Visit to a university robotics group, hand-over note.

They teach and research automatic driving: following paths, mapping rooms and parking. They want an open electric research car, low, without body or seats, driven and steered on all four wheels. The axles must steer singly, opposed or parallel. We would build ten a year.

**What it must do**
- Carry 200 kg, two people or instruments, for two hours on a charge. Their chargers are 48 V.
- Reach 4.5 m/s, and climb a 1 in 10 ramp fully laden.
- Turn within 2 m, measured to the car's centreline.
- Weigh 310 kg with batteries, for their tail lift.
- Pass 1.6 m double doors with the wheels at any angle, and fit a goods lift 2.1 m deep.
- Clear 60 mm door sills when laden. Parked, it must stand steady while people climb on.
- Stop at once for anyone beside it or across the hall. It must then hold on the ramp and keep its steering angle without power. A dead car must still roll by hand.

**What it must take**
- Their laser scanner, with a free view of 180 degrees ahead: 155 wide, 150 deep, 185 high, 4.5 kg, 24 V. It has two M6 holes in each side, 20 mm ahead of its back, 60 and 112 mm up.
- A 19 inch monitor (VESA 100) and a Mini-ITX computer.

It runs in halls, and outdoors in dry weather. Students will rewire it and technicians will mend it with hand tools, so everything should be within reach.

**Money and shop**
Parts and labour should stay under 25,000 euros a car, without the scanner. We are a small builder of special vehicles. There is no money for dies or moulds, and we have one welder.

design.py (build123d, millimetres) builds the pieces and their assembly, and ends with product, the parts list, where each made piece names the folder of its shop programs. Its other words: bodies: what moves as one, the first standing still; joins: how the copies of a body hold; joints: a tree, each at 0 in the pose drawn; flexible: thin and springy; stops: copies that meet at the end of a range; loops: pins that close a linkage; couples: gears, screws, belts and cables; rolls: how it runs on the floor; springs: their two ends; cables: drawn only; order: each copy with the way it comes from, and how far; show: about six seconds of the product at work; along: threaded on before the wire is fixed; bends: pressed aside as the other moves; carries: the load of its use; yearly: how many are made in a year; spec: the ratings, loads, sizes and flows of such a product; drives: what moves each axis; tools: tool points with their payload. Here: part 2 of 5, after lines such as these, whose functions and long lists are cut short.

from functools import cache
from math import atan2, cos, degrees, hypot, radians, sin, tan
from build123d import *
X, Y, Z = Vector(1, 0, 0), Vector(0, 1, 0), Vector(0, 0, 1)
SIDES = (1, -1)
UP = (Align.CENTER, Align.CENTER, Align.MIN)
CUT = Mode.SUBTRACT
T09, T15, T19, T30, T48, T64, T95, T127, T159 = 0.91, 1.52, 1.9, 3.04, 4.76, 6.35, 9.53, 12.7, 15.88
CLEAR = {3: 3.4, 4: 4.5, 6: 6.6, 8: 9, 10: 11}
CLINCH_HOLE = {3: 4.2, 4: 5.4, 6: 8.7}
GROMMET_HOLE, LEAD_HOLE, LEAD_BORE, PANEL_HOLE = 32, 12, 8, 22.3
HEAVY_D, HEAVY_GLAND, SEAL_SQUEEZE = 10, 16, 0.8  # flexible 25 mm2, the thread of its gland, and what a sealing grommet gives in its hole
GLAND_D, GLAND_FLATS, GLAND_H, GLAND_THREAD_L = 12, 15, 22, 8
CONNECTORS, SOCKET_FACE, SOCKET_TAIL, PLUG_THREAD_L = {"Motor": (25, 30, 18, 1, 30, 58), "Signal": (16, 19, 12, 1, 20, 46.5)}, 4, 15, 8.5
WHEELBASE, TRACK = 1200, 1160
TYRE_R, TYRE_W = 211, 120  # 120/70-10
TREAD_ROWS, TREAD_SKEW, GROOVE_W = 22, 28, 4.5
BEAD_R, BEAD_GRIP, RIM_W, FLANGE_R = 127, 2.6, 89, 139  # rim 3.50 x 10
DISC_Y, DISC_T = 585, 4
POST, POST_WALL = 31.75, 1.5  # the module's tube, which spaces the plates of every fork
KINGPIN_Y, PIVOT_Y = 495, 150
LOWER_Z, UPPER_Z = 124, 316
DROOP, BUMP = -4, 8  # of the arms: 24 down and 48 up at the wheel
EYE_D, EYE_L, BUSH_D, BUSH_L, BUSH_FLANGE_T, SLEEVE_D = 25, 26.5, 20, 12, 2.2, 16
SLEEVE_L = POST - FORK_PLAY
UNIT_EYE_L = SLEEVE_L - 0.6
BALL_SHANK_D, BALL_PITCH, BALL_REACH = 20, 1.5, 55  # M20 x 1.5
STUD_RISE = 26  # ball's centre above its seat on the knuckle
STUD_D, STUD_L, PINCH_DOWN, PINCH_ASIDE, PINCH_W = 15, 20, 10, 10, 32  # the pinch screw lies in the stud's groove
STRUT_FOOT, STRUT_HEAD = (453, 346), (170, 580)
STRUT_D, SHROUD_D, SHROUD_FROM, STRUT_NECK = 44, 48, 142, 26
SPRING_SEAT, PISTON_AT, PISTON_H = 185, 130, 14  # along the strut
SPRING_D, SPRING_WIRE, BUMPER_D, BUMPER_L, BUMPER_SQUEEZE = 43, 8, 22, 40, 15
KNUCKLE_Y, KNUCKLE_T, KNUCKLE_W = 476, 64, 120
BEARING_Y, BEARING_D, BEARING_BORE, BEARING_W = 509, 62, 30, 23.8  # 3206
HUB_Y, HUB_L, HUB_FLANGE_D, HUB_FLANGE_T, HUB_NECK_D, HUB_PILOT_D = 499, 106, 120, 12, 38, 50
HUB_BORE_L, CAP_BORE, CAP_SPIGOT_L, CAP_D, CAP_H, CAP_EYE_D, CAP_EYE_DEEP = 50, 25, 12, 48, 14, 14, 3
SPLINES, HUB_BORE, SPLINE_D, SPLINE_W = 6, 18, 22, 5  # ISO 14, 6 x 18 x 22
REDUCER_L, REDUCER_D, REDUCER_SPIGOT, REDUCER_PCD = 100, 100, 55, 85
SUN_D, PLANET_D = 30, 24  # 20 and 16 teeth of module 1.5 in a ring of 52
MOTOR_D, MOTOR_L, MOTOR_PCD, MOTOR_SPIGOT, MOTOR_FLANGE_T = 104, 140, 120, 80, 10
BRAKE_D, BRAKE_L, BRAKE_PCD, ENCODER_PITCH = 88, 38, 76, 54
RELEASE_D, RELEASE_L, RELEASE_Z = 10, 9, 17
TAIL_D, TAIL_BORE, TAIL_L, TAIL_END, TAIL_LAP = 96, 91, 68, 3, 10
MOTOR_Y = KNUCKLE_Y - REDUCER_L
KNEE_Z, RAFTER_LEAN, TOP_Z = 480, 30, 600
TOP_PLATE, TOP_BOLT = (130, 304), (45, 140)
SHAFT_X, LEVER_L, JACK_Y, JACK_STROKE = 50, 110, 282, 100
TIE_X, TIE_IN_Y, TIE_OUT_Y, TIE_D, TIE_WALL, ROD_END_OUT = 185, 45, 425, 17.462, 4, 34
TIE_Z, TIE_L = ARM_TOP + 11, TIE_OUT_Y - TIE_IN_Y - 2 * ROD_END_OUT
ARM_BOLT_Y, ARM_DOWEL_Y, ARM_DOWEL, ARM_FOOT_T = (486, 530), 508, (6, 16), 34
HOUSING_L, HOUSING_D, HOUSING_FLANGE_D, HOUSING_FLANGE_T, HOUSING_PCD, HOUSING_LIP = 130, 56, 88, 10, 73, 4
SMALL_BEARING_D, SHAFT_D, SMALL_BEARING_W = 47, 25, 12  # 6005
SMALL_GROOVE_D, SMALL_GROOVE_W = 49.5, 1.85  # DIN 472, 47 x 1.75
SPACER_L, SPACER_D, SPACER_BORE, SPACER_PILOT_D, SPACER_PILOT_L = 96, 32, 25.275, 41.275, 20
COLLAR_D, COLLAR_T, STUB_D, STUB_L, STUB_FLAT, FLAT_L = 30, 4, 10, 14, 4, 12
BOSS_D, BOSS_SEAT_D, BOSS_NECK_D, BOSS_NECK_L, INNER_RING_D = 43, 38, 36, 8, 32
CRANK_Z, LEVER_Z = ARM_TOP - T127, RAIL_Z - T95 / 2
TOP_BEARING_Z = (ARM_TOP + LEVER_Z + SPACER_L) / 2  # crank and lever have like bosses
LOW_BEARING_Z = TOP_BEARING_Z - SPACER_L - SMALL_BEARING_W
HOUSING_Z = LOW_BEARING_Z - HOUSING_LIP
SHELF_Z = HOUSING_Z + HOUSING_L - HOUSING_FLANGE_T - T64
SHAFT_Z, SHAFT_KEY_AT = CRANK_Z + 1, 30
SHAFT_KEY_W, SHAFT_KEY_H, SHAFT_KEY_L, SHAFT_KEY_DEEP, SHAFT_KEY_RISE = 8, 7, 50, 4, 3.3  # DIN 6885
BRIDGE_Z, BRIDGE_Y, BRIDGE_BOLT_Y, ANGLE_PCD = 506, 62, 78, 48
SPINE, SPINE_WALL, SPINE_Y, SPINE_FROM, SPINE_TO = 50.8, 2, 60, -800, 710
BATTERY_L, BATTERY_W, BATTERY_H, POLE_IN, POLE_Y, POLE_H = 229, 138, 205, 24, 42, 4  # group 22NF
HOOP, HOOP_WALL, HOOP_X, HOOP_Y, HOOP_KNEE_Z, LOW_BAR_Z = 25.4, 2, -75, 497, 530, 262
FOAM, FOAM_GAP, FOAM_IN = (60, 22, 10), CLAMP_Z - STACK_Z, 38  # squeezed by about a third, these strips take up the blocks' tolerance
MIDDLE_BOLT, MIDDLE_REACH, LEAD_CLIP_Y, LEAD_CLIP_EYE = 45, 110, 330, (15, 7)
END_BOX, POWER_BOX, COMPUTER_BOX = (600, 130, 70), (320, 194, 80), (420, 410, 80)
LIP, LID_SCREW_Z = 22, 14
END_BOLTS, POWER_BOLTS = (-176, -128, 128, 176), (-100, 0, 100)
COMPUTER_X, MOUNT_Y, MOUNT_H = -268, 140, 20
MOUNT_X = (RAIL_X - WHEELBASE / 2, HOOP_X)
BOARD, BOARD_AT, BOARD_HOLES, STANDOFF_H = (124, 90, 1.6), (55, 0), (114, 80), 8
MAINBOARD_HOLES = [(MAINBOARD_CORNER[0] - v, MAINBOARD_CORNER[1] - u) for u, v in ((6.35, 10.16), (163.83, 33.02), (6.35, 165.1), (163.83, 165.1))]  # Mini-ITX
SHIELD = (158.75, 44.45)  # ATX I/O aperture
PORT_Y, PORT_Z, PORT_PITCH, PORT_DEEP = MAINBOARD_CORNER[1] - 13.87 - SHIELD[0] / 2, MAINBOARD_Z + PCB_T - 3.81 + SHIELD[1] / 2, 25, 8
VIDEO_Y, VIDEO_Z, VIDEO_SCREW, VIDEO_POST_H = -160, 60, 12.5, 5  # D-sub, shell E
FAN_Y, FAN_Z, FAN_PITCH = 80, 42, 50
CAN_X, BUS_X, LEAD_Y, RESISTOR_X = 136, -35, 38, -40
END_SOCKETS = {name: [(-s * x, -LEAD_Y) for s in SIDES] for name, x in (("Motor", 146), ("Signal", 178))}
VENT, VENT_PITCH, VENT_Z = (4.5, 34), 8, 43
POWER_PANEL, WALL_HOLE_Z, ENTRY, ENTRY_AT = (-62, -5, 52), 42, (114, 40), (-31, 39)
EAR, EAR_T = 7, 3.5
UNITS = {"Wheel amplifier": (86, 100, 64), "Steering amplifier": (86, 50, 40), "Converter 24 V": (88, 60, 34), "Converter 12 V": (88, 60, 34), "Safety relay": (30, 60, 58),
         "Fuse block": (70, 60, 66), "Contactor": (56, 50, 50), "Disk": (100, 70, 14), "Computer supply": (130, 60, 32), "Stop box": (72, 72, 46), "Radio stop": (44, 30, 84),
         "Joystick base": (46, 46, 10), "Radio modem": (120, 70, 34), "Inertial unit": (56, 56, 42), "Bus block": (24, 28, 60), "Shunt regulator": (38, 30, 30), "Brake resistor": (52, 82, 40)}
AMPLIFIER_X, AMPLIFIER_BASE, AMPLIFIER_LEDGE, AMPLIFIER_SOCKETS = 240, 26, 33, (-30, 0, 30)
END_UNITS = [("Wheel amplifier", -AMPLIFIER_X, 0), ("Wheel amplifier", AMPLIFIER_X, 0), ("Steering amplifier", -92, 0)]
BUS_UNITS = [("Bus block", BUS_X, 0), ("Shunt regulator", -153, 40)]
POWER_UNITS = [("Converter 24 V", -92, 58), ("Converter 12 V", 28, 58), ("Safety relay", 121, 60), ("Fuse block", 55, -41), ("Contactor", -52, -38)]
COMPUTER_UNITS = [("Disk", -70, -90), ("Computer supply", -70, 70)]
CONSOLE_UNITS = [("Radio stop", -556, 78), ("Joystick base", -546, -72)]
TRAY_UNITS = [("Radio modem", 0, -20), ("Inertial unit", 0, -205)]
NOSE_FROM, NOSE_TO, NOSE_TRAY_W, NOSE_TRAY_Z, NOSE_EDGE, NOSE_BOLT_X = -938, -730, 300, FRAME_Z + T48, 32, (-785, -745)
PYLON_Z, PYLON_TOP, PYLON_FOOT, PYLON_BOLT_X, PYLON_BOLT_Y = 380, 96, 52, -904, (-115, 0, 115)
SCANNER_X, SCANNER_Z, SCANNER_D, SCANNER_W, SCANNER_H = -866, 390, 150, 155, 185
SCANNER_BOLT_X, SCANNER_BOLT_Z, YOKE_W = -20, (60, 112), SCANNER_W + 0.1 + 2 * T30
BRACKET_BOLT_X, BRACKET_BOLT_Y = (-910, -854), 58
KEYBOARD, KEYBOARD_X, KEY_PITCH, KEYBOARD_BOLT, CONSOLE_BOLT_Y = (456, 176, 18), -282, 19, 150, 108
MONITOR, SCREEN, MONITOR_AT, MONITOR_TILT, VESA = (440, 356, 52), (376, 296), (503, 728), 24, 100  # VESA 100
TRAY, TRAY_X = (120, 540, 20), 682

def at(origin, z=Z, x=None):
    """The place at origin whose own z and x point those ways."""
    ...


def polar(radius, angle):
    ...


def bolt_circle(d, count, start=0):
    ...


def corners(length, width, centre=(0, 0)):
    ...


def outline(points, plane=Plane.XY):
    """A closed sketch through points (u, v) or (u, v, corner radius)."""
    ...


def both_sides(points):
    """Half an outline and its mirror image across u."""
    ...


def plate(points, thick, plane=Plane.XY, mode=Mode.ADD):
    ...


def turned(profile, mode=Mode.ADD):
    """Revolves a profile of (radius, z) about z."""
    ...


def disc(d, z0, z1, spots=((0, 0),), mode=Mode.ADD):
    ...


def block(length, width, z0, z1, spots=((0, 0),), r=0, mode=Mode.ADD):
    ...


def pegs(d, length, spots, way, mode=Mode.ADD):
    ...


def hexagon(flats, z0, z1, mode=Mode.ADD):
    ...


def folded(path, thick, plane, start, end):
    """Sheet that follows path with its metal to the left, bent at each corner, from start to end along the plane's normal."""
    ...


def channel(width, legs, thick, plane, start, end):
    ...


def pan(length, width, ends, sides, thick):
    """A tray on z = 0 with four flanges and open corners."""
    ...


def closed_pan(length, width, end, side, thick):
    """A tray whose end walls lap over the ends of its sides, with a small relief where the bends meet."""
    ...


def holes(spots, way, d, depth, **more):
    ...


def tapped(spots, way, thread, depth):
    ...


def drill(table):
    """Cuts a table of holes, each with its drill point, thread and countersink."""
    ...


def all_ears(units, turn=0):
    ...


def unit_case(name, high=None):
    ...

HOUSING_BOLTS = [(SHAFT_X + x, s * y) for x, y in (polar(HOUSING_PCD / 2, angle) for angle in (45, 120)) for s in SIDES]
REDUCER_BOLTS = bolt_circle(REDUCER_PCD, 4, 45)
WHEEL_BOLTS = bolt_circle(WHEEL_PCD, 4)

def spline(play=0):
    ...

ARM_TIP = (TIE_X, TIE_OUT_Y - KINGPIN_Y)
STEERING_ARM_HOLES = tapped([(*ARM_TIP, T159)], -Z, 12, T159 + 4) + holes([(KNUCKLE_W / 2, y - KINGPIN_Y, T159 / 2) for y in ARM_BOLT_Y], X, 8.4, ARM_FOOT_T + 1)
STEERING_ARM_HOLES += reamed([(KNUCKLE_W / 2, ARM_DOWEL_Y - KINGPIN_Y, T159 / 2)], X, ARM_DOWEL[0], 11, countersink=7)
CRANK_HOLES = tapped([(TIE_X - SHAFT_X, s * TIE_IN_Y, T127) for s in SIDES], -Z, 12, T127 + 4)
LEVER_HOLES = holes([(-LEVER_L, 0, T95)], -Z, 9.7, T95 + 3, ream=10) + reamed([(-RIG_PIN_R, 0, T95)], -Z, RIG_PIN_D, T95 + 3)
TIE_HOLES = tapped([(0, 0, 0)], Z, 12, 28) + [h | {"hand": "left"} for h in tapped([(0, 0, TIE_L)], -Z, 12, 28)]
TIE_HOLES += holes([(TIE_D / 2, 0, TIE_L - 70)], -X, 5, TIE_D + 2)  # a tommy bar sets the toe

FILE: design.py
@cache
def make_steering_arm():
    """About the kingpin; turned over for the other side."""
    face, (x, y), end = KNUCKLE_W / 2, ARM_TIP, KNUCKLE_Y + KNUCKLE_T - KINGPIN_Y
    with BuildPart() as arm:
        plate([(face, -36, 2), (x + 6, y - 20, 13), (x + 20, y + 5, 13), (face + ARM_FOOT_T, -20, 5), (face + ARM_FOOT_T, end, 2), (face, end, 2)], T159)
        drill(STEERING_ARM_HOLES)
    return arm.part


@cache
def make_bellcrank():
    tip, wing = TIE_X - SHAFT_X, TIE_IN_Y + 15
    with BuildPart() as crank:
        plate(both_sides([(tip + 15, wing, 13), (tip - 15, wing, 13), (tip - 15, 14, 10), (12, 31, 30), (-31, 31, 27)]), T127)
        disc(BOSS_SEAT_D + 0.2, 0, T127, mode=CUT)
        drill(CRANK_HOLES)
    return crank.part


BOSS_L = LOW_BEARING_Z - CRANK_Z
BOSS_SEAT = [(BOSS_SEAT_D / 2 - 0.5, 0), (BOSS_SEAT_D / 2, 0.5), (BOSS_SEAT_D / 2, T127), (BOSS_D / 2, T127)]
BOSS_NECK = [(BOSS_D / 2, BOSS_L - BOSS_NECK_L - 3), (BOSS_NECK_D / 2, BOSS_L - BOSS_NECK_L), (BOSS_NECK_D / 2, BOSS_L - 2), (INNER_RING_D / 2, BOSS_L)]


@cache
def make_bellcrank_boss():
    with BuildPart() as boss:
        turned([(SHAFT_D / 2, 0), *BOSS_SEAT, *BOSS_NECK, (SHAFT_D / 2 + 0.5, BOSS_L), (SHAFT_D / 2, BOSS_L - 0.5)])
        plate(both_sides([(0, SHAFT_KEY_W / 2), (SHAFT_D / 2 + SHAFT_KEY_RISE, SHAFT_KEY_W / 2)]), BOSS_L, mode=CUT)
    return boss.part


SHAFT_R, STUB_R = (SHAFT_D - 0.01) / 2, (STUB_D - 0.04) / 2
COLLAR_FROM = LEVER_Z + T127 - SHAFT_Z
COLLAR_TO = COLLAR_FROM + COLLAR_T
SHAFT_L, SHAFT_KEYS = COLLAR_TO + STUB_L, (SHAFT_KEY_AT, COLLAR_FROM - SHAFT_KEY_AT)
SHAFT_JOURNAL = [(SHAFT_R - 1, 0), (SHAFT_R, 1), (SHAFT_R, COLLAR_FROM), (COLLAR_D / 2, COLLAR_FROM)]
SHAFT_HEAD = [(COLLAR_D / 2, COLLAR_TO), (STUB_R, COLLAR_TO), (STUB_R, SHAFT_L - 0.5), (STUB_R - 0.5, SHAFT_L)]
SHAFT_HOLES = [h | {"countersink": 9} for h in tapped([(0, 0, 0)], Z, 8, 20)]


@cache
def make_steering_shaft():
    with BuildPart() as shaft:
        turned([(0, 0), *SHAFT_JOURNAL, *SHAFT_HEAD, (0, SHAFT_L)])
        with BuildSketch(Plane.YZ.offset(SHAFT_D / 2 - SHAFT_KEY_DEEP)):
            with Locations([(0, z) for z in SHAFT_KEYS]):
                SlotOverall(SHAFT_KEY_L, SHAFT_KEY_W, rotation=90)
        extrude(amount=SHAFT_KEY_H, mode=CUT)
        block(STUB_D, STUB_D, SHAFT_L - FLAT_L, SHAFT_L, [(STUB_FLAT + STUB_D / 2, 0)], mode=CUT)  # clocks the encoder's coupling
        drill(SHAFT_HOLES)
    return shaft.part


@cache
def make_steering_lever():
    with BuildPart() as lever:
        plate(both_sides([(31, 33, 26), (-LEVER_L - 13, 12, 11)]), T95)
        disc(BOSS_SEAT_D + 0.2, 0, T95, mode=CUT)
        drill(LEVER_HOLES)
    return lever.part


HOUSING_NECK, HOUSING_GROOVE, HOUSING_WAIST_D, HOUSING_MOUTH_R = HOUSING_L - HOUSING_FLANGE_T, TOP_BEARING_Z + SMALL_BEARING_W - HOUSING_Z, 42, 23.7
HOUSING_BARREL = [(HOUSING_D / 2 - 1, 0), (HOUSING_D / 2, 1), (HOUSING_D / 2, HOUSING_NECK), (HOUSING_FLANGE_D / 2, HOUSING_NECK)]
HOUSING_SEAT_R = (SMALL_BEARING_D - 0.02) / 2  # N7
LOW_SHOULDER, TOP_SHOULDER = HOUSING_LIP + SMALL_BEARING_W, HOUSING_GROOVE - SMALL_BEARING_W
LOW_SEAT = [(HOUSING_MOUTH_R + 0.6, 0), (HOUSING_MOUTH_R, 0.6), (HOUSING_MOUTH_R, HOUSING_LIP - 1), (HOUSING_SEAT_R, HOUSING_LIP), (HOUSING_SEAT_R, LOW_SHOULDER), (HOUSING_WAIST_D / 2, LOW_SHOULDER)]
TOP_SEAT = [(HOUSING_MOUTH_R + 0.6, HOUSING_L), (HOUSING_MOUTH_R, HOUSING_L - 0.6), (HOUSING_MOUTH_R, HOUSING_GROOVE), (HOUSING_SEAT_R, HOUSING_GROOVE - 1), (HOUSING_SEAT_R, TOP_SHOULDER),
            (HOUSING_WAIST_D / 2, TOP_SHOULDER)]
HOUSING_HOLES = holes([(x - SHAFT_X, y, HOUSING_L) for x, y in HOUSING_BOLTS], -Z, CLEAR[6], HOUSING_FLANGE_T + 1)


@cache
def make_bearing_housing():
    """Each bearing is pressed in from its own end, onto its own shoulder."""
    with BuildPart() as housing:
        turned([*HOUSING_BARREL, (HOUSING_FLANGE_D / 2, HOUSING_L - 1), (HOUSING_FLANGE_D / 2 - 1, HOUSING_L), *TOP_SEAT, *LOW_SEAT[::-1]])
        disc(SMALL_GROOVE_D, HOUSING_GROOVE, HOUSING_GROOVE + SMALL_GROOVE_W, mode=CUT)
        drill(HOUSING_HOLES)
    return housing.part


SPACER_STEP = (SPACER_L - SPACER_PILOT_L) / 2
SPACER_END = [(SPACER_D / 2, 0), (SPACER_D / 2, SPACER_STEP - 5), (SPACER_PILOT_D / 2, SPACER_STEP)]
SPACER_FAR_END = [(r, SPACER_L - z) for r, z in SPACER_END]


@cache
def make_bearing_spacer():
    """Its band centres it in the housing until the shaft is in."""
    with BuildPart() as spacer:
        turned([(SPACER_BORE / 2, 0), *SPACER_END, *SPACER_FAR_END[::-1], (SPACER_BORE / 2, SPACER_L)])
    return spacer.part


@cache
def make_tie_rod():
    with BuildPart() as rod:
        disc(TIE_D, 0, TIE_L)
        disc(TIE_D - 2 * TIE_WALL, 0, TIE_L, mode=CUT)
        drill(TIE_HOLES)
    return rod.part


@cache
def make_encoder_bridge():
    high, end = BRIDGE_Z - SHELF_Z - T64 - T19, BRIDGE_BOLT_Y + 12
    with BuildPart() as bridge:
        folded([(-end, 0), (-BRIDGE_Y, 0), (-BRIDGE_Y, high), (BRIDGE_Y, high), (BRIDGE_Y, 0), (end, 0)], T19, Plane.YZ, -27, 27)
        disc(CLEAR[6], 0, T19, [(0, s * BRIDGE_BOLT_Y) for s in SIDES], CUT)
        disc(36.3, high, high + T19, mode=CUT)  # clamping flange of a 58 mm encoder
        disc(CLEAR[3], high, high + T19, bolt_circle(ANGLE_PCD, 3, 90), CUT)
    return bridge.part


# Cases: a tray with two tall ends and two lips, under a U-shaped lid

def lid_screws(box, inset=0):
    """Place and outward way of the screws through a lid's skirts."""
    return [((x, s * (box[1] / 2 - inset), LID_SCREW_Z), Y * s) for s in SIDES for x in (40 - box[0] / 2, box[0] / 2 - 40)]


def case_tray(box):
    length, width, depth = box
    closed_pan(length, width - 2 * T09, depth - T09 - 0.3, LIP, T15)
    for spot, way in lid_screws(box):
        pegs(CLINCH_HOLE[4], 4, [spot], -way, CUT)


def case_lid(box, vents=()):
    length, width, depth = box
    with BuildPart() as lid:
        folded([(width / 2, 1), (width / 2, depth), (-width / 2, depth), (-width / 2, 1)], T09, Plane.YZ, -length / 2, length / 2)
        for spot, way in lid_screws(box):
            pegs(CLEAR[4], 2, [spot], -way, CUT)
        if vents:
            with BuildSketch(Plane.XZ.offset(width / 2)):
                with Locations([(x, VENT_Z) for x in vents]), GridLocations(VENT_PITCH, 0, 12, 1):
                    SlotOverall(VENT[1], VENT[0], rotation=90)
            extrude(amount=-T09, mode=CUT)
    return lid.part


END_EARS = all_ears(END_UNITS, 90) + all_ears(BUS_UNITS)

# The leads in the sealing grommets and in the power box's entry plate: across, up, diameter
END_LEADS = {name: (*spot, d) for (name, d), spot in zip({"relay": 4, "angle": 5, "resistor plus": 5, "resistor minus": 5, "jack": 6, "24 V": 5}.items(), bolt_circle(18, 6))}
FEED_LEADS = {"plus": (6, -6, HEAVY_D), "minus": (-6, -6, HEAVY_D)}
ENTRY_LEADS = {"right plus": (-78, 46, HEAVY_D), "right minus": (-65, 46, HEAVY_D), "front minus": (-52, 46, HEAVY_D), "front plus": (-39, 46, HEAVY_D),
               "left plus": (-78, 32, HEAVY_D), "left minus": (-65, 32, HEAVY_D), "rear minus": (-52, 32, HEAVY_D), "rear plus": (-39, 32, HEAVY_D),
               "front relay": (-8, 50, 4), "stop button": (0, 50, 4), "stop box": (8, 50, 4), "rear relay": (16, 50, 4),
               "radio stop": (-8, 38, 4), "scanner": (0, 38, 6), "front 24 V": (8, 38, 5), "rear 24 V": (16, 38, 5),
               "computer": (0, 26, 5), "monitor": (8, 26, 4), "modem": (16, 26, 4)}


@cache
def make_end_box():
    with BuildPart() as box:
        case_tray(END_BOX)
        disc(CLEAR[6], 0, T15, [(x, 0) for x in END_BOLTS], CUT)
        disc(CLINCH_HOLE[4], 0, T15, END_EARS, CUT)
        disc(CLINCH_HOLE[3], 0, T15, corners(*BOARD_HOLES, BOARD_AT), CUT)
        disc(GROMMET_HOLE, 0, T15, [(BUS_X, s * LEAD_Y) for s in SIDES], CUT)
        disc(GLAND_D + 0.3, 0, T15, [(CAN_X, LEAD_Y)], CUT)
        for name, spots in END_SOCKETS.items():
            disc(CONNECTORS[name][0] + 0.3, 0, T15, spots, CUT)
    return box.part


@cache
def make_end_box_lid():
    """Air goes in under the wheel amplifiers' fans and out in the middle, all through the underside."""
    return case_lid(END_BOX, [s * x for s in SIDES for x in (AMPLIFIER_X, 7 * VENT_PITCH)])


@cache
def make_power_box():
    end = POWER_BOX[0] / 2
    with BuildPart() as box:
        case_tray(POWER_BOX)
        disc(CLEAR[6], 0, T15, [(x, 0) for x in POWER_BOLTS], CUT)
        disc(CLINCH_HOLE[4], 0, T15, all_ears(POWER_UNITS), CUT)
        with BuildSketch(Plane.YZ.offset(end)):
            with Locations(ENTRY_AT):
                RectangleRounded(*ENTRY, 5)
        extrude(amount=-T15, mode=CUT)
        pegs(PANEL_HOLE, T15, [(-end, y, WALL_HOLE_Z) for y in POWER_PANEL], X, CUT)
    return box.part


@cache
def make_power_box_lid():
    return case_lid(POWER_BOX)


MOUNTS = [(x, s * MOUNT_Y) for x in MOUNT_X for s in SIDES]
FAN_SCREWS = corners(FAN_PITCH, FAN_PITCH, (FAN_Y, FAN_Z))


@cache
def make_computer_case():
    end = COMPUTER_BOX[0] / 2
    with BuildPart() as case:
        case_tray(COMPUTER_BOX)
        disc(CLEAR[6], 0, T15, [(x - COMPUTER_X, y) for x, y in MOUNTS], CUT)
        disc(CLINCH_HOLE[4], 0, T15, all_ears(COMPUTER_UNITS), CUT)
        disc(CLINCH_HOLE[3], 0, T15, MAINBOARD_HOLES, CUT)
        with BuildSketch(Plane.YZ.offset(-end)):  # video socket, lead and air inlet
            with Locations((VIDEO_Y, VIDEO_Z)):
                RectangleRounded(19.5, 11.4, 2)
                SlotCenterToCenter(2 * VIDEO_SCREW, 3.2)
            with Locations((20, WALL_HOLE_Z)):
                Circle(LEAD_HOLE / 2)
            with Locations((FAN_Y, FAN_Z)), GridLocations(9, 0, 8, 1):
                SlotOverall(44, 5, rotation=90)
        extrude(amount=T15, mode=CUT)
        with BuildSketch(Plane.YZ.offset(end - T15)):  # ports and fan outlet
            with Locations((PORT_Y, PORT_Z)):
                RectangleRounded(*SHIELD, 1)
            with Locations((FAN_Y, FAN_Z)), GridLocations(8, 0, 5, 1):
                SlotOverall(46, 5, rotation=90)
            with Locations(FAN_SCREWS):
                Circle(CLEAR[4] / 2)
        extrude(amount=T15, mode=CUT)
    return case.part


@cache
def make_computer_lid():
    return case_lid(COMPUTER_BOX)


@cache
def make_axle_board():
    with BuildPart() as board:
        block(*BOARD[:2], 0, BOARD[2])
        disc(3.2, 0, BOARD[2], corners(*BOARD_HOLES), CUT)
    return board.part


# Nose, console and monitor stand

NOSE_BOLTS = [(x, s * SPINE_Y) for s in SIDES for x in NOSE_BOLT_X]
PYLON_H = PYLON_Z - NOSE_TRAY_Z
BRACKET_BOLTS = [(x, s * BRACKET_BOLT_Y) for s in SIDES for x in BRACKET_BOLT_X]
SCANNER_BOLTS = [at((SCANNER_BOLT_X, s * SCANNER_W / 2, z), Y * s) for s in SIDES for z in SCANNER_BOLT_Z]
CONSOLE_BOLTS = [(TOP_BOLT[0] - WHEELBASE / 2, s * TOP_BOLT[1]) for s in SIDES]
STAND_BOLTS = [(WHEELBASE / 2 - TOP_BOLT[0], s * TOP_BOLT[1]) for s in SIDES]
TRAY_BOLTS = [(WHEELBASE / 2 + TOP_BOLT[0], s * TOP_BOLT[1]) for s in SIDES]
CONSOLE_HOLES = tapped([(x, y, T48) for x, y in all_ears(CONSOLE_UNITS, 90)], -Z, 4, T48 + 2)


@cache
def make_nose_tray():
    """Built face down."""
    with BuildPart() as tray:
        channel(NOSE_TRAY_W, (NOSE_EDGE, NOSE_EDGE), T48, Plane.YZ, NOSE_FROM, NOSE_TO)
        disc(CLEAR[6], 0, T48, NOSE_BOLTS + [(PYLON_BOLT_X, y) for y in PYLON_BOLT_Y], CUT)
    return tray.part


@cache
def make_nose_pylon():
    """Built on its front face; x is up."""
    with BuildPart() as pylon:
        pan(PYLON_H, NOSE_TRAY_W, (PYLON_FOOT, PYLON_TOP), (NOSE_EDGE, NOSE_EDGE), T48)
        for s in SIDES:  # the shelf narrows to the scanner's bracket
            plate([(s * NOSE_TRAY_W / 2, NOSE_EDGE), (s * NOSE_TRAY_W / 2, PYLON_TOP), (s * 84, PYLON_TOP), (s * 84, NOSE_EDGE, 6)], T48, Plane.YZ.offset(PYLON_H / 2 - T48), CUT)
        pegs(CLINCH_HOLE[6], T48, [(-PYLON_H / 2, y, PYLON_BOLT_X - NOSE_FROM) for y in PYLON_BOLT_Y], X, CUT)
        pegs(CLINCH_HOLE[6], T48, [(PYLON_H / 2, y, x - NOSE_FROM) for x, y in BRACKET_BOLTS], -X, CUT)
    return pylon.part


@cache
def make_scanner_bracket():
    """A yoke whose cheeks hold the scanner by its sides. It tilts about the lower screws, and the upper ones clamp it level."""
    lift, toe, heel, lobe = SCANNER_Z - PYLON_Z, BRACKET_BOLT_X[0] - SCANNER_X - 10, NOSE_FROM + PYLON_TOP - SCANNER_X, SCANNER_BOLT_X - 16
    pivot, slot = (z + lift for z in SCANNER_BOLT_Z)
    top, side = slot + 14, Plane.XZ.offset(-YOKE_W / 2)
    with BuildPart() as bracket:
        channel(YOKE_W, (top, top), T30, Plane.YZ, toe, heel)
        plate([(toe, 20), (-10, 20, 4), (0, pivot - 14, 4), (lobe, pivot - 14, 6), (lobe, top), (toe, top)], YOKE_W, side, CUT)
        plate([(heel, pivot), (heel, top), (0, top)], YOKE_W, side, CUT)
        disc(CLEAR[6], 0, T30, [(x - SCANNER_X, y) for x, y in BRACKET_BOLTS], CUT)
        with BuildSketch(side):
            with Locations((SCANNER_BOLT_X, pivot)):
                Circle(CLEAR[6] / 2)
            with Locations((SCANNER_BOLT_X, slot)):
                SlotOverall(11, CLEAR[6])
        extrude(amount=YOKE_W, mode=CUT)
    return bracket.part


@cache
def make_console_plate():
    """Bridges front module and hoop, under keyboard, joystick and radio stop."""
    front, side, rear = 4 - WHEELBASE / 2, KEYBOARD[1] / 2 + 8, HOOP_X + 24
    with BuildPart() as console:
        plate(both_sides([(rear, CONSOLE_BOLT_Y + 14, 6), (HOOP_X - 18, CONSOLE_BOLT_Y + 14, 6), (HOOP_X - 36, side, 6), (front + 110, side, 10), (front + 48, 160, 10), (front + 36, 280, 6), (front, 280, 6)]), T48)
        disc(CLEAR[6], 0, T48, CONSOLE_BOLTS + [(HOOP_X, s * CONSOLE_BOLT_Y) for s in SIDES], CUT)
        disc(CLEAR[4], 0, T48, [(KEYBOARD_X + s * KEYBOARD_BOLT, 0) for s in SIDES], CUT)
        block(2 * KEYBOARD_BOLT - 40, 110, 0, T48, [(KEYBOARD_X, 0)], r=20, mode=CUT)
        drill(CONSOLE_HOLES)
    return console.part


MONITOR_BACK = at((MONITOR_AT[0], 0, MONITOR_AT[1]), (-cos(radians(MONITOR_TILT)), 0, sin(radians(MONITOR_TILT))), -Y)


@cache
def make_monitor_stand():
    """Stands on z = 0, x as in the car."""
    rise, lean = MONITOR_AT[1] - TOP_Z, tan(radians(MONITOR_TILT))
    with BuildPart() as stand:
        folded([(MONITOR_AT[0] + 62 * lean, rise + 62), (MONITOR_AT[0] - rise * lean, 0), (WHEELBASE / 2 + 15, 0)], T30, Plane.XZ, -TOP_PLATE[1] / 2, TOP_PLATE[1] / 2)
        disc(CLEAR[6], 0, T30, STAND_BOLTS, CUT)
        back = Plane(Pos(0, 0, -TOP_Z) * MONITOR_BACK).offset(-T30 - 1)
        for s in SIDES:  # the upright narrows to the VESA pad
            plate([(s * 66, 80), (s * 170, 80), (s * 170, -100), (s * TOP_PLATE[1] / 2, -100)], T30 + 2, back, CUT)
        with BuildSketch(back):
            with Locations(corners(VESA, VESA)):
                Circle(CLEAR[4] / 2)
        extrude(amount=T30 + 2, mode=CUT)
    return stand.part


@cache
def make_sensor_tray():
    with BuildPart() as tray:
        closed_pan(*TRAY, TRAY[2], T15)
        disc(CLEAR[6], 0, T15, [(x - TRAY_X, y) for x, y in TRAY_BOLTS], CUT)
        disc(CLINCH_HOLE[4], 0, T15, all_ears(TRAY_UNITS, 90), CUT)
    return tray.part


# Bought: wheels

@cache
def make_tyre():
    bead, half = RIM_W / 2, TYRE_W / 2
    with BuildPart() as tyre:
        with BuildSketch(Plane.XZ):
            with BuildLine():
                ThreePointArc((TYRE_R - 19, half - 8), (TYRE_R, 0), (TYRE_R - 19, 8 - half))
                ThreePointArc((TYRE_R - 26, half - 15), (TYRE_R - 11, 0), (TYRE_R - 26, 15 - half))
                for s in SIDES:
                    ThreePointArc((TYRE_R - 19, s * (half - 8)), (170, s * half), (FLANGE_R + 1, s * bead))
                    Polyline((FLANGE_R + 1, s * bead), (BEAD_R - BEAD_GRIP, s * bead), (BEAD_R - BEAD_GRIP, s * (bead - 10)), (FLANGE_R + 3, s * (bead - 9)))
                    ThreePointArc((FLANGE_R + 3, s * (bead - 9)), (170, s * (half - 9)), (TYRE_R - 26, s * (half - 15)))
            make_face()
        revolve(axis=Axis.Z)
        grooves, stretch = [], 1 / cos(radians(TREAD_SKEW))
        sweep_floor = [(-3.5, 5), (-7, 23), (-14, 40), (-24, 53), (-30, 62), (6, 62), (6, 5)]  # below the crown, and across
        shoulder_floor = [(-12, 36), (-22, 50), (-34, 62), (0, 62), (0, 36)]
        for s in SIDES:
            for floor, skew, wide, phase in ((sweep_floor, TREAD_SKEW, stretch, 0), (shoulder_floor, 0, 1, -0.12), (shoulder_floor, 0, 1, 0.22)):
                blade = extrude(outline([(TYRE_R + r, s * z * wide) for r, z in floor], Plane.XZ), GROOVE_W / 2, both=True, mode=Mode.PRIVATE)
                grooves += [Rot(0, 0, 360 / TREAD_ROWS * (k + phase + s / 4)) * Rot(s * skew, 0, 0) * blade for k in range(TREAD_ROWS)]
        add(grooves, mode=CUT)
    return tyre.part


WELL_R, RIM_WALL = 113, 3
VALVE_SEAT = at((WELL_R + 2, 0, 24), (-1, 0, 1), Y)


@cache
def make_rim():
    bead, seat = RIM_W / 2, DISC_Y - TRACK / 2
    outer = [(WELL_R, 18), (BEAD_R, 32), (BEAD_R, bead), (FLANGE_R, bead, 2), (FLANGE_R, bead + 6, 1.5), (FLANGE_R - 4, bead + 6, 1), (FLANGE_R - 6, bead + RIM_WALL), (BEAD_R - RIM_WALL, bead + RIM_WALL, 4), (BEAD_R - RIM_WALL, 33), (WELL_R - RIM_WALL, 19)]
    dish = [(HUB_PILOT_D / 2 + 0.1, seat), (66, seat, 6), (76, seat + 9, 6), (86, seat + 9, 6), (100, seat, 6), (WELL_R - 1, seat)]
    with BuildPart() as rim:
        turned(both_sides(outer))
        turned(dish + [(p[0], p[1] + DISC_T, *p[2:]) for p in reversed(dish)])
        disc(CLEAR[10], seat, seat + DISC_T, WHEEL_BOLTS, CUT)
        with Locations(VALVE_SEAT):
            Cylinder(11.3 / 2, 10, mode=CUT)  # TR412 hole
    return rim.part


@cache
def make_valve():
    with BuildPart() as valve:
        turned([(0, -6), (7, -6), (7, -3.2), (5.65, -3.2), (5.65, 0.3), (7, 0.3), (4.5, 14), (4, 22), (5, 22), (5, 32), (0, 32)])
    return valve.part


# Bought: wheel drive, its inside

MOTOR_BOLTS = bolt_circle(MOTOR_PCD, 4, 45)
BRAKE_BOLTS = bolt_circle(BRAKE_PCD, 3, 90)
ENCODER_BOLTS = bolt_circle(ENCODER_PITCH, 2, 60)
PLANETS = bolt_circle(SUN_D + PLANET_D, 3)
RING_D = SUN_D + 2 * PLANET_D


@cache
def make_reducer_case():
    """With the ring gear of both stages; z runs outboard from the motor's face."""
    with BuildPart() as case:
        block(MOTOR_D, MOTOR_D, 0, 12, r=10)
        disc(REDUCER_D, 12, REDUCER_L)
        turned([(0, REDUCER_L), (REDUCER_SPIGOT / 2 - 0.02, REDUCER_L), (REDUCER_SPIGOT / 2 - 0.02, REDUCER_L + 4), (REDUCER_SPIGOT / 2 - 1, REDUCER_L + 5), (0, REDUCER_L + 5)])
        turned([(0, 0), (MOTOR_SPIGOT / 2, 0), (MOTOR_SPIGOT / 2, 14), (13.03, 14), (13.03, 32.8), (RING_D / 2, 32.8), (RING_D / 2, 80), (15.03, 80), (15.03, REDUCER_L + 5), (0, REDUCER_L + 5)], CUT)
        disc(6, 0, 12, MOTOR_BOLTS, CUT)
        disc(8, REDUCER_L - 18, REDUCER_L, REDUCER_BOLTS, CUT)
    return case.part


@cache
def make_reducer_sun():
    with BuildPart() as sun:
        disc(26, 5, 33)
        disc(SUN_D - 0.2, 33, 47.8)
        disc(14, 5, 31, mode=CUT)
        block(9.3, 5, 5, 31, [(4.65, 0)], mode=CUT)
    return sun.part


@cache
def make_reducer_carrier():
    """First planets, their carrier and the second sun."""
    with BuildPart() as carrier:
        disc(PLANET_D - 0.2, 34, 47, PLANETS)
        disc(10, 33, 48, PLANETS)
        disc(RING_D - 0.1, 48, 54)
        disc(SUN_D - 0.2, 54, 72.8)
    return carrier.part


@cache
def make_reducer_output():
    """Second planets, their carrier and the splined shaft."""
    start, end = HUB_Y - 2 - MOTOR_Y, HUB_Y + HUB_BORE_L - 2 - MOTOR_Y
    with BuildPart() as output:
        disc(PLANET_D - 0.2, 55, 72, PLANETS)
        disc(10, 54.5, 73, PLANETS)
        disc(RING_D - 6, 73, 79.8)
        disc(30, 79.8, REDUCER_L + 8)
        disc(HUB_BORE - 0.5, REDUCER_L + 8, start)
        extrude(Plane.XY.offset(start) * spline(0.04), end - start)
        turned([(HUB_BORE / 2 - 0.5, end), (SPLINE_D / 2, end), (SPLINE_D / 2, end - 1.5)], CUT)
    return output.part


MOTOR_LEAD = (MOTOR_D / 2 + 20, 0, 45)

@cache
def make_motor_stator():
    """Shell, end shields, four magnets and four brushes; z runs inboard from the flange."""
    with BuildPart() as stator:
        block(MOTOR_D, MOTOR_D, 0, MOTOR_FLANGE_T, r=10)
        disc(MOTOR_SPIGOT - 0.04, -3, 0)
        disc(MOTOR_D - 1, MOTOR_FLANGE_T, MOTOR_L - TAIL_LAP)
        disc(TAIL_BORE - 0.2, MOTOR_L - TAIL_LAP, MOTOR_L)
        turned([(0, -3), (10, -3), (10, 0), (20, 0), (20, 12), (47, 12), (47, 22), (39, 22), (39, 92), (47, 92), (47, 124), (20, 124), (20, 136), (10, 136), (10, MOTOR_L), (0, MOTOR_L)], CUT)
        with Locations((0, 0, 57)), PolarLocations(42, 4, 45):  # gaps between the magnets
            Box(9, 12, 70, mode=CUT)
        with Locations((0, 0, 112)):
            with PolarLocations(34.5, 4, 45):  # brushes in their holders
                Box(28.6, 10, 14)
            with PolarLocations(MOTOR_D / 2 - 1, 4, 45):  # brush caps
                Cylinder(9, 5, rotation=(0, 90, 0))
        block(20, 36, MOTOR_LEAD[2] - 22, MOTOR_LEAD[2] + 22, [(MOTOR_D / 2 + 4, 0)], r=3)  # terminal box and gland
        pegs(18, 8, [MOTOR_LEAD], -X)
        disc(CLEAR[6], 0, MOTOR_FLANGE_T, MOTOR_BOLTS, CUT)
        disc(4, MOTOR_L - 10, MOTOR_L, BRAKE_BOLTS, CUT)
        with Locations((0, 0, MOTOR_L - TAIL_LAP / 2)), PolarLocations(TAIL_BORE / 2, 3, 60):
            Cylinder(2, 20, rotation=(0, 90, 0), mode=CUT)
    return stator.part


@cache
def make_motor_armature():
    """Keyed shaft, slotted stack, winding heads, commutator, and a flatted tail for brake and encoder."""
    end = MOTOR_L + BRAKE_L
    with BuildPart() as armature:
        turned([(0, -30), (6, -30), (6.99, -29), (6.99, -3), (8.48, -3), (8.48, 12.1), (11, 12.1), (11, 14), (31, 14, 5), (31, 24), (38, 24), (38, 90), (31, 90), (31, 101, 5), (20, 101), (20, 121), (11, 121), (11, 123.9),
                (8.48, 123.9), (8.48, MOTOR_L), (6.99, MOTOR_L), (6.99, end - 2), (3.99, end - 2), (3.99, end + 11), (0, end + 11)])
        with Locations((0, 0, 57)), PolarLocations(37, 12):
            Box(6, 2.5, 66, mode=CUT)
        block(5, 4.98, -28, -6, [(6.5, 0)])
        block(4, 14, MOTOR_L + 2, end, [(8, 0)], mode=CUT)
        block(4, 8, end, end + 11, [(5.3, 0)], mode=CUT)
    return armature.part


@cache
def make_ring(outside, bore, width):
    with BuildPart() as ring:
        disc(outside, 0, width)
        disc(bore, 0, width, mode=CUT)
        chamfer(ring.edges().filter_by(GeomType.CIRCLE), min(0.5, width / 8))
    return ring.part


RELEASE, BRAKE_SOCKET = at((-BRAKE_D / 2 + 0.5, 0, RELEASE_Z), -X), (12, -32)


def release_cam(play, top, mode=Mode.ADD):
    disc(RELEASE_D + play, -RELEASE_L - play, top, mode=mode)
    disc(RELEASE_D + 3 + play, -6 - play, -4 + play, mode=mode)


@cache
def make_brake_body():
    """Friction flange, pressure plate and coil."""
    with BuildPart() as brake:
        turned([(12, 0), (BRAKE_D / 2, 0), (BRAKE_D / 2, BRAKE_L), (13, BRAKE_L), (13, 12), (33, 12), (33, 4), (12, 4)])
        turned([(BRAKE_D / 2 - 1, 16), (BRAKE_D / 2, 16), (BRAKE_D / 2, 17), (BRAKE_D / 2 - 1, 17)], CUT)
        disc(CLEAR[4], 0, BRAKE_L, BRAKE_BOLTS, CUT)
        disc(3, BRAKE_L - 7, BRAKE_L, ENCODER_BOLTS, CUT)
        block(10, 10, BRAKE_L, BRAKE_L + 12, [BRAKE_SOCKET])  # keyed socket
        with Locations(RELEASE):
            release_cam(0.06, 1, CUT)
    return brake.part


@cache
def make_brake_release():
    """A quarter turn with a 5 mm key lifts the pressure plate and goes past centre, so that a dead car can be pushed."""
    # its eccentric is left undrawn
    with BuildPart() as cam:
        release_cam(0, 0)
        hexagon(5, -3.5, 0, CUT)
    return cam.part


@cache
def make_tail_cap_plug():
    r = LEAD_HOLE / 2
    with BuildPart() as plug:
        turned([(0, -3.6), (r - 0.4, -3.6), (r + 0.1, -3), (r + 0.1, 0), (r + 2, 0), (r + 1, 1.5), (0, 1.5)])
    return plug.part


def flatted_hub(hub_d, hub, disc_d, web, bore, flat):
    with BuildPart() as rotor:
        disc(hub_d, *hub)
        disc(disc_d, *web)
        with BuildSketch():
            Circle(bore / 2)
            with Locations((flat + bore / 2, 0)):
                Rectangle(bore, bore, mode=CUT)
        extrude(amount=hub[1], mode=CUT)
    return rotor.part


@cache
def make_brake_disc():
    return flatted_hub(25.9, (4.1, 22), 64, (4.1, 11.9), 14, 6.02)


@cache
def make_wheel_encoder():
    with BuildPart() as encoder:
        with BuildSketch():
            SlotCenterToCenter(ENCODER_PITCH, 9, rotation=60)
        extrude(amount=3)
        disc(42, 0, 14)
        block(8, 14, 2, 12, [(22, 0)])  # keyed socket
        turned([(0, 0), (7, 0), (7, 5), (17, 5), (17, 8), (7, 8), (7, 12), (0, 12)], CUT)
        disc(CLEAR[3], 0, 3, ENCODER_BOLTS, CUT)
    return encoder.part


@cache
def make_wheel_encoder_disc():
    return flatted_hub(13.9, (1, 11), 32, (5.2, 7.8), 8, 3.32)


@cache
def make_hub_nut():
    with BuildPart() as nut:
        turned([(BEARING_BORE / 2, 0), (19, 0), (22.5, 2), (22.5, 7), (BEARING_BORE / 2, 7)])
        with PolarLocations(22.5, 4):
            Box(4, 5, 14, mode=CUT)
    return nut.part


@cache
def make_circlip(groove, thick, wide):
    with BuildPart() as clip:
        disc(groove, 0, thick)
        disc(groove - 1.6 * wide, 0, thick, [(0, -0.2 * wide)], CUT)
        lugs = [polar(groove / 2 - 3.2, -90 + s * degrees(15 / groove)) for s in SIDES]
        disc(6, 0, thick, lugs)
        disc(2.5, 0, thick, lugs, CUT)
        block(8, groove / 2, 0, thick, [(0, -groove / 2)], mode=CUT)
    return clip.part


@cache
def make_key(width, height, length):
    with BuildPart() as key:
        with BuildSketch():
            SlotOverall(length - 0.1, width - 0.02)
        extrude(amount=height)
    return key.part


# Bought: suspension, its inside

BUSH_R, BUSH_BORE_R = (BUSH_D + 0.08) / 2, (SLEEVE_D + 0.1) / 2


@cache
def make_pivot_bush():
    """Two in each eye; their flanges keep the wishbone's legs from spreading and take the thrust of driving and braking."""
    r, bore = BUSH_R, BUSH_BORE_R
    with BuildPart() as bush:
        turned([(bore, -BUSH_L), (r - 0.5, -BUSH_L), (r, 1 - BUSH_L), (r, 0), (EYE_D / 2, 0), (EYE_D / 2, BUSH_FLANGE_T - 1), (EYE_D / 2 - 1, BUSH_FLANGE_T), (bore + 0.5, BUSH_FLANGE_T),
                (bore, BUSH_FLANGE_T - 0.5)])
    return bush.part


@cache
def make_eye_sleeve():
    with BuildPart() as sleeve:
        disc(SLEEVE_D, -SLEEVE_L / 2, SLEEVE_L / 2)
        chamfer(sleeve.edges().filter_by(GeomType.CIRCLE), 0.6)
        disc(10.1, -SLEEVE_L / 2, SLEEVE_L / 2, mode=CUT)
    return sleeve.part


@cache
def make_ball_joint_housing():
    """The stud points down z, the shank inboard."""
    with BuildPart() as housing:
        turned([(0, -7), (8.5, -7), (11, -10.5), (16, -10.5), (16, 14, 3), (0, 14)])
        pegs(BALL_SHANK_D, BALL_REACH - 12, [(0, -12, 0)], -Y)
        chamfer(housing.edges().sort_by(Axis.Y)[0], 1)
        Sphere(11.03, mode=CUT)
    return housing.part


@cache
def make_ball_joint_stud():
    """Its collar stands on the knuckle."""
    r, end = (STUD_D - 0.03) / 2, -STUD_RISE - STUD_L
    with BuildPart() as stud:
        Sphere(11)
        turned([(0, -8), (5.5, -8), (r, -19), (r, 3 - STUD_RISE), (11, 3 - STUD_RISE), (11, -STUD_RISE), (r, -STUD_RISE), (r, end + 1), (r - 1, end), (0, end)])
        with Locations((0, 0, -STUD_RISE - PINCH_DOWN)):
            Torus(PINCH_ASIDE, 4.15, mode=CUT)
    return stud.part


@cache
def make_ball_joint_boot():
    r = STUD_D / 2
    with BuildPart() as boot:
        turned([(r, -23), (10.5, -23), (14, -18, 3), (13, -13), (11, -13), (11.5, -17.5), (9.5, -20.5), (r, -20.5)])
    return boot.part


def strut_length(angle):
    """Between the eyes, with the arms swung up by angle."""
    foot = Vector(STRUT_FOOT[0] - PIVOT_Y, STRUT_FOOT[1] - UPPER_Z).rotate(Axis.Z, angle)
    return (Vector(STRUT_HEAD[0] - PIVOT_Y, STRUT_HEAD[1] - UPPER_Z) - foot).length


STRUT_L = strut_length(0)
STRUT_OUT, STRUT_IN = strut_length(DROOP) - STRUT_L, STRUT_L - strut_length(BUMP)
SPRING_TOP = STRUT_L - STRUT_NECK - 12
GUIDE_TOP = SPRING_TOP - STRUT_IN - BUMPER_L + BUMPER_SQUEEZE


def strut_eye(z):
    pegs(26, UNIT_EYE_L, [(-UNIT_EYE_L / 2, 0, z)], X)
    pegs(SLEEVE_D + 0.06, POST, [(-POST / 2, 0, z)], X, CUT)


@cache
def make_strut_body():
    """The damper's tube with the lower spring seat. Its rod guide meets the bumper halfway into bump, so that the laden car needs 4 g to end the piston's stroke."""
    r, guide = STRUT_D / 2, BUMPER_D / 2
    with BuildPart() as body:
        turned([(0, 9), (9, 9), (9, STRUT_NECK - 4), (r, STRUT_NECK, 3), (r, SPRING_SEAT), (guide, SPRING_SEAT), (guide, GUIDE_TOP), (0, GUIDE_TOP)])
        disc(36, PISTON_AT - STRUT_IN, PISTON_AT + PISTON_H + STRUT_OUT, mode=CUT)
        disc(12.06, PISTON_AT, GUIDE_TOP, mode=CUT)
        strut_eye(0)
    return body.part


@cache
def make_strut_rod():
    """Piston, rod, and the shroud over the spring."""
    r, bore, neck = SHROUD_D / 2, STRUT_D / 2 + 0.3, STRUT_L - STRUT_NECK
    with BuildPart() as rod:
        turned([(0, PISTON_AT), (17.97, PISTON_AT), (17.97, PISTON_AT + PISTON_H), (6, PISTON_AT + PISTON_H), (6, SPRING_TOP), (bore, SPRING_TOP), (bore, SHROUD_FROM), (r, SHROUD_FROM), (r, neck - 4, 4), (9, neck + 4),
                (9, STRUT_L - 9), (0, STRUT_L - 9)])
        strut_eye(STRUT_L)
    return rod.part


# Bought: steering

@cache
def make_rod_end_body():
    """DIN ISO 12240-4 K; the bore runs along y, the shank down z."""
    with BuildPart() as body:
        pegs(32, 12, [(0, -6, 0)], Y)
        fillet(body.edges().filter_by(GeomType.CIRCLE), 1.8)
        turned([(0, -13), (5.8, -13), (6, -21), (6, -52.5), (4.8, -54), (0, -54)])
        Sphere(11.14, mode=CUT)
    return body.part


@cache
def make_rod_end_ball():
    with BuildPart() as ball:
        Sphere(11.11)
        Box(24, 16, 24, mode=Mode.INTERSECT)
        pegs(12.02, 16, [(0, -8, 0)], Y, CUT)
    return ball.part


JACK_NUT, JACK_NUT_L, JACK_TUBE_L, JACK_MOTOR = 98, 26, 196, 58  # from the rear eye; the motor's axis above the screw's


@cache
def make_jack_body():
    """z runs from the rear eye along the rod; x is the pins' way, up."""
    with BuildPart() as jack:
        pegs(26, UNIT_EYE_L, [(-UNIT_EYE_L / 2, 0, 0)], X)
        block(UNIT_EYE_L, 20, 0, 22)
        block(JACK_MOTOR + 58, 60, 22, 46, [(JACK_MOTOR / 2 + 4, 0)], r=24)  # gear case
        disc(50, 46, 66)  # no-back brake
        disc(42, 66, JACK_TUBE_L)
        disc(56, 46, 148, [(JACK_MOTOR, 0)])
        disc(34, JACK_NUT - JACK_STROKE / 2, JACK_NUT + JACK_NUT_L + JACK_STROKE / 2, mode=CUT)
        disc(25.06, JACK_NUT, JACK_TUBE_L, mode=CUT)
        disc(16.06, 40, JACK_NUT, mode=CUT)
        disc(30.06, 27.9, 40.1, mode=CUT)  # thrust bearing
        pegs(SLEEVE_D + 0.06, POST, [(-POST / 2, 0, 0)], X, CUT)
    return jack.part


@cache
def make_jack_screw():
    with BuildPart() as screw:
        disc(30, 28, 40)
        disc(16, 40, JACK_NUT + JACK_NUT_L + JACK_STROKE / 2 + 4)
    return screw.part


FORK_W = 29


@cache
def make_jack_rod():
    with BuildPart() as rod:
        disc(33.9, JACK_NUT, JACK_NUT + JACK_NUT_L)  # ball nut
        disc(25, JACK_NUT, JACK_Y - 32)
        plate([(-12, JACK_Y - 32), (12, JACK_Y - 32), (12, JACK_Y + 12, 10), (-12, JACK_Y + 12, 10)], FORK_W, Plane.YZ.offset(-FORK_W / 2))
        block(T95 + 0.6, 30, JACK_Y - 25, JACK_Y + 12, mode=CUT)
        disc(16.1, JACK_NUT, JACK_Y - 45, mode=CUT)
        pegs(10.03, FORK_W, [(-FORK_W / 2, 0, JACK_Y)], X, CUT)
    return rod.part


@cache
def make_angle_encoder():
    """58 mm clamping flange, its face on z = 0."""
    with BuildPart() as encoder:
        turned([(5.03, -10), (18, -10), (18, 0), (29, 0), (29, 42, 3), (0, 42), (0, 22), (22, 22), (22, 18), (5.03, 18)])
        pegs(14, 14, [(0, -26, 30)], -Y)
        disc(3, 0, 8, bolt_circle(ANGLE_PCD, 3, 90), CUT)
    return encoder.part


@cache
def make_angle_encoder_shaft():
    with BuildPart() as shaft:
        disc(STUB_D, -29, 18.2)
        disc(42, 18.2, 21.8)
        block(STUB_D, STUB_D, -29, FLAT_L - 29, [(STUB_FLAT + STUB_D / 2, 0)], mode=CUT)
    return shaft.part


COUPLING_Z, SET_SCREW_Z = SHAFT_Z + COLLAR_TO + 1, (6, 25)


@cache
def make_coupling():
    with BuildPart() as coupling:
        disc(25, 0, 30)
        disc(STUB_D + 0.04, 0, 30, mode=CUT)
        disc(STUB_D + 1.5, 9, 21, mode=CUT)  # relieved under the beams
        pegs(4, 13, [(0, 0, z) for z in SET_SCREW_Z], X, CUT)
        for k, z in enumerate((10, 13, 16, 19)):
            block(20, 26, z, z + 0.8, [(SIDES[k % 2] * 7, 0)], mode=CUT)
    return coupling.part


# Bought: supply

POLES = [(BATTERY_L / 2 - POLE_IN, s * POLE_Y) for s in SIDES]  # plus, minus


@cache
def make_battery():
    with BuildPart() as battery:
        block(BATTERY_L, BATTERY_W, 0, BATTERY_H - 24, r=5)
        block(BATTERY_L - 2, BATTERY_W - 2, BATTERY_H - 24, BATTERY_H - 22, r=4)  # seam under the lid
        block(BATTERY_L, BATTERY_W, BATTERY_H - 22, BATTERY_H, r=5)
        chamfer(battery.edges().group_by(Axis.Z)[-1], 1.5)
        block(150, 30, BATTERY_H - 0.6, BATTERY_H, [(-15, 0)], r=4, mode=CUT)  # vent strip
        disc(16, BATTERY_H, BATTERY_H + POLE_H, POLES)
        disc(6, BATTERY_H + POLE_H - 12, BATTERY_H + POLE_H, POLES, CUT)
    return battery.part


LUG_END = (30, 0, 5.5)


@cache
def make_battery_lug():
    with BuildPart() as lug:
        plate(both_sides([(14, 6.5), (-6.5, 6.5, 6)]), 2)
        pegs(HEAVY_D + 3, 18, [LUG_END], -X)
        disc(6.4, 0, 2, mode=CUT)
    return lug.part


@cache
def make_foam_strip():
    # drawn as fitted, half a millimetre into the block that it presses
    with BuildPart() as strip:
        block(*FOAM[:2], 0, FOAM_GAP + 0.5, r=3)
    return strip.part


FUSE_POST = (30, 0, 26)


@cache
def make_terminal_fuse():
    """Its tab is bolted onto a pole, and the string's lead onto its post."""
    post, top = [FUSE_POST[:2]], FUSE_POST[2]
    with BuildPart() as fuse:
        plate(both_sides([(20, 6.5), (-6.5, 6.5, 6)]), 2)
        block(10, 15, -1, 3, [(15.5, 0)])  # insulated up to the pole's cap
        block(22, 22, -1, top - POLE_H, post, r=3)
        disc(16, top - POLE_H, top, post)
        disc(6, top - 12, top, post, CUT)
        disc(6.4, 0, 2, mode=CUT)
    return fuse.part


@cache
def make_pole_cap():
    """Pushed over the bolt's head."""
    with BuildPart() as cap:
        turned([(8.2, -3.5), (10, -3.5), (10, 8.5, 3), (0, 8.5), (0, 2.2), (8.2, 2.2)])
        hexagon(FLATS[6] - 0.2, 2.2, 6, CUT)
        block(12, 13.6, -3.5, 2.2, [(6, 0)], mode=CUT)
    return cap.part


@cache
def make_lead_clip():
    x, z = LEAD_CLIP_EYE
    with BuildPart() as clip:
        plate(both_sides([(x, 7.5), (-7.5, 7.5, 6)]), 1.6)
        pegs(2 * z - 0.2, 15, [(x, -7.5, z)], Y)
        pegs(HEAVY_D + 0.1, 15, [(x, -7.5, z)], Y, CUT)
        disc(6.4, 0, 1.6, mode=CUT)
    return clip.part


def finned_unit(name):
    length, width, height = UNITS[name]
    with BuildPart() as unit:
        unit_case(name)
        block(3, width, height - 5, height, [(x, 0) for x in range(-28, 29, 8)], mode=CUT)
        block(length - 20, 8, height - 18, height - 8, [(0, -width / 2)], mode=CUT)  # keyed sockets
    return unit.part


@cache
def make_wheel_amplifier():
    """Two fans blow along its fins; the keyed sockets stand on the ledge beyond them and face the lid."""
    # the impellers are drawn as one with their frames
    length, width, height = UNITS["Wheel amplifier"]
    fans = [(-length / 2 - 15, s * (width / 2 - 20), height - 20) for s in SIDES]
    with BuildPart() as amplifier:
        unit_case("Wheel amplifier", AMPLIFIER_BASE)
        block(length - 22, 1.5, AMPLIFIER_BASE, height, [(-11, y + 2.5) for y in range(-width // 2, width // 2, 5)])
        block(15, 40, height - 40, height, [(x + 7.5, y) for x, y, _ in fans])
        pegs(38, 15, fans, X, CUT)
        pegs(20, 15, fans, X)
        block(16, 22, AMPLIFIER_BASE - 4, AMPLIFIER_BASE, [(AMPLIFIER_LEDGE, y) for y in AMPLIFIER_SOCKETS], mode=CUT)
    return amplifier.part


@cache
def make_brake_resistor():
    return finned_unit("Brake resistor")


@cache
def make_steering_amplifier():
    return finned_unit("Steering amplifier")


@cache
def make_converter():
    return finned_unit("Converter 24 V")


@cache
def make_plain_unit(name):
    length, width, height = UNITS[name]
    with BuildPart() as unit:
        unit_case(name)
        chamfer(unit.edges().group_by(Axis.Z)[-1], 2)
        block(length / 2, 6, EAR_T + 2, EAR_T + 8, [(0, width / 2)], mode=CUT)  # keyed socket
    return unit.part


@cache
def make_safety_relay():
    length, width, height = UNITS["Safety relay"]
    with BuildPart() as relay:
        unit_case("Safety relay")
        block(length - 4, 6, height - 15, height - 4, [(0, -width / 2)], mode=CUT)  # keyed sockets, toward the cable lane and over the converter
        block(6, width - 18, height - 15, height - 4, [(-length / 2, 0)], mode=CUT)
    return relay.part


@cache
def make_fuse_block():
    height = UNITS["Fuse block"][2]
    with BuildPart() as fuses:
        unit_case("Fuse block", height - 12)
        block(60, 14, height - 12, height, [(0, y) for y in (-19, 0)], r=3)
        block(16, 14, height - 12, height, [(x, 19) for x in (-22, 0, 22)], r=3)
    return fuses.part


LINK_D, LINK_Y, LINK_Z = 14, -52, 32  # 50 mm2


@cache
def make_contactor():
    reach = UNITS["Contactor"][0] / 2 + 6
    with BuildPart() as contactor:
        unit_case("Contactor")
        pegs(LINK_D + 2, 2 * reach, [(-reach, -14, LINK_Z - T15)], X)  # shrouded main terminals
    return contactor.part


@cache
def make_isolator():
    """Behind the panel's inner face at z = 0; the key's grip passes through the hole."""
    # the key, which turns a quarter, is drawn as one with the body
    with BuildPart() as isolator:
        block(52, 52, -36, 0, r=8)
        disc(22, 0, 14)
        block(19, 7, 14, 36, r=2)
    return isolator.part


@cache
def make_charge_socket():
    """Its female contacts lie deep in the insert, out of a finger's reach."""
    with BuildPart() as socket:
        disc(30, -26, 0)
        disc(22, 0, 14)
        disc(3.2, -4, 14, bolt_circle(9, 3), CUT)
        block(4, 2, 4, 14, [(-6, 0)], mode=CUT)  # key
    return socket.part


@cache
def make_charge_cap():
    with BuildPart() as cap:
        turned([(11, -6), (13.5, -6), (13.5, 3, 1.5), (0, 3), (0, 0), (11, 0)])
        disc(2, -6, 3, bolt_circle(27.6, 12), CUT)
    return cap.part


@cache
def make_reset_button():
    """Its head lies on the panel's outer face at z = 0."""
    with BuildPart() as button:
        turned([(0, -9), (11, -9), (11, 0), (14, 0), (14, 1.5), (12.5, 3), (8, 3), (6, 2), (0, 2)])
    return button.part


@cache
def make_panel_nut():
    with BuildPart() as nut:
        disc(29, 0, 6)
        disc(22, 0, 6, mode=CUT)
        disc(3, 0, 6, bolt_circle(29, 8), CUT)
    return nut.part


STOP_TRAVEL, STOP_COLLAR_H = 5, 11


def stop_collar(z):
    disc(29.5, z, z + STOP_COLLAR_H)
    disc(18.2, z + 2, z + STOP_COLLAR_H, mode=CUT)
    disc(21, z + 2, z + 4 + STOP_TRAVEL, mode=CUT)


@cache
def make_stop_button():
    """For a 22 mm hole, with two opening contacts in its barrel."""
    with BuildPart() as button:
        disc(22, -14, 0)
        block(15, 15, -42, -14)
        stop_collar(0)
    return button.part


@cache
def make_stop_box():
    with BuildPart() as box:
        unit_case("Stop box")
        fillet(box.edges().group_by(Axis.Z)[-1], 3)
        pegs(16, 10, [(0, UNITS["Stop box"][1] / 2 - 1, 22)], Y)
        stop_collar(UNITS["Stop box"][2])
    return box.part


@cache
def make_stop_head():
    with BuildPart() as head:
        turned([(0, 2 + STOP_TRAVEL), (10.3, 2 + STOP_TRAVEL), (10.3, 4 + STOP_TRAVEL), (9, 4 + STOP_TRAVEL), (9, 20), (20, 20, 1.5), (20, 37, 9), (0, 38)])
    return head.part


# Bought: computer and sensors

SCANNER_NOSE, WINDOW_Z, SCANNER_SEAM = (SCANNER_W / 2 - SCANNER_D, 0), (14, 112), -42


@cache
def make_scanner():
    """Its back on x = 0, looking toward -x."""
    half = SCANNER_W / 2
    with BuildPart() as scanner:
        plate(both_sides([(0, half, 5), (52 - SCANNER_D, half, 12), (6 - SCANNER_D, half - 28, 12)]), SCANNER_H - WINDOW_Z[1], Plane.XY.offset(WINDOW_Z[1]))
        fillet(scanner.edges().group_by(Axis.Z)[-1], 4)
        plate(both_sides([(0, half, 5), (-58, half, 5)]), WINDOW_Z[1])
        plate(both_sides([(-10, half), (6 - SCANNER_D, half, 70)]), WINDOW_Z[0])
        with Locations(SCANNER_BOLTS):
            Cylinder(3, 24, mode=CUT)
        block(1, 1, 0, SCANNER_H, [(SCANNER_SEAM, s * half) for s in SIDES], mode=CUT)  # seam between hood and back
        block(1, SCANNER_W, SCANNER_H - 0.5, SCANNER_H, [(SCANNER_SEAM, 0)], mode=CUT)
        disc(7, SCANNER_H - 2, SCANNER_H, corners(60, 110, (-90, 0)), CUT)
    return scanner.part


@cache
def make_scanner_window():
    with BuildPart() as window:
        with Locations((*SCANNER_NOSE, WINDOW_Z[0])):
            Cone(60, 70, WINDOW_Z[1] - WINDOW_Z[0], align=UP)
        split(bisect_by=Plane.YZ.offset(-58), keep=Keep.BOTTOM)
    return window.part


@cache
def make_scanner_plug():
    with BuildPart() as plug:
        block(34, 40, 0, 24, r=4)
        chamfer(plug.edges().group_by(Axis.Z)[-1], 2)
        pegs(15, 10, [(16, 0, 12)], X)
    return plug.part


@cache
def make_monitor():
    """Its VESA pad on z = 0, the screen toward +z."""
    width, height, depth = MONITOR
    with BuildPart() as monitor:
        block(width, height, depth - 22, depth, r=8)
        fillet(monitor.edges().group_by(Axis.Z)[-1], 3)
        block(*SCREEN, depth - 5, depth, [(0, 5)], mode=CUT)
        disc(7, depth, depth + 1, [(x, 17 - height / 2) for x in range(-32, 33, 16)])
    return monitor.part
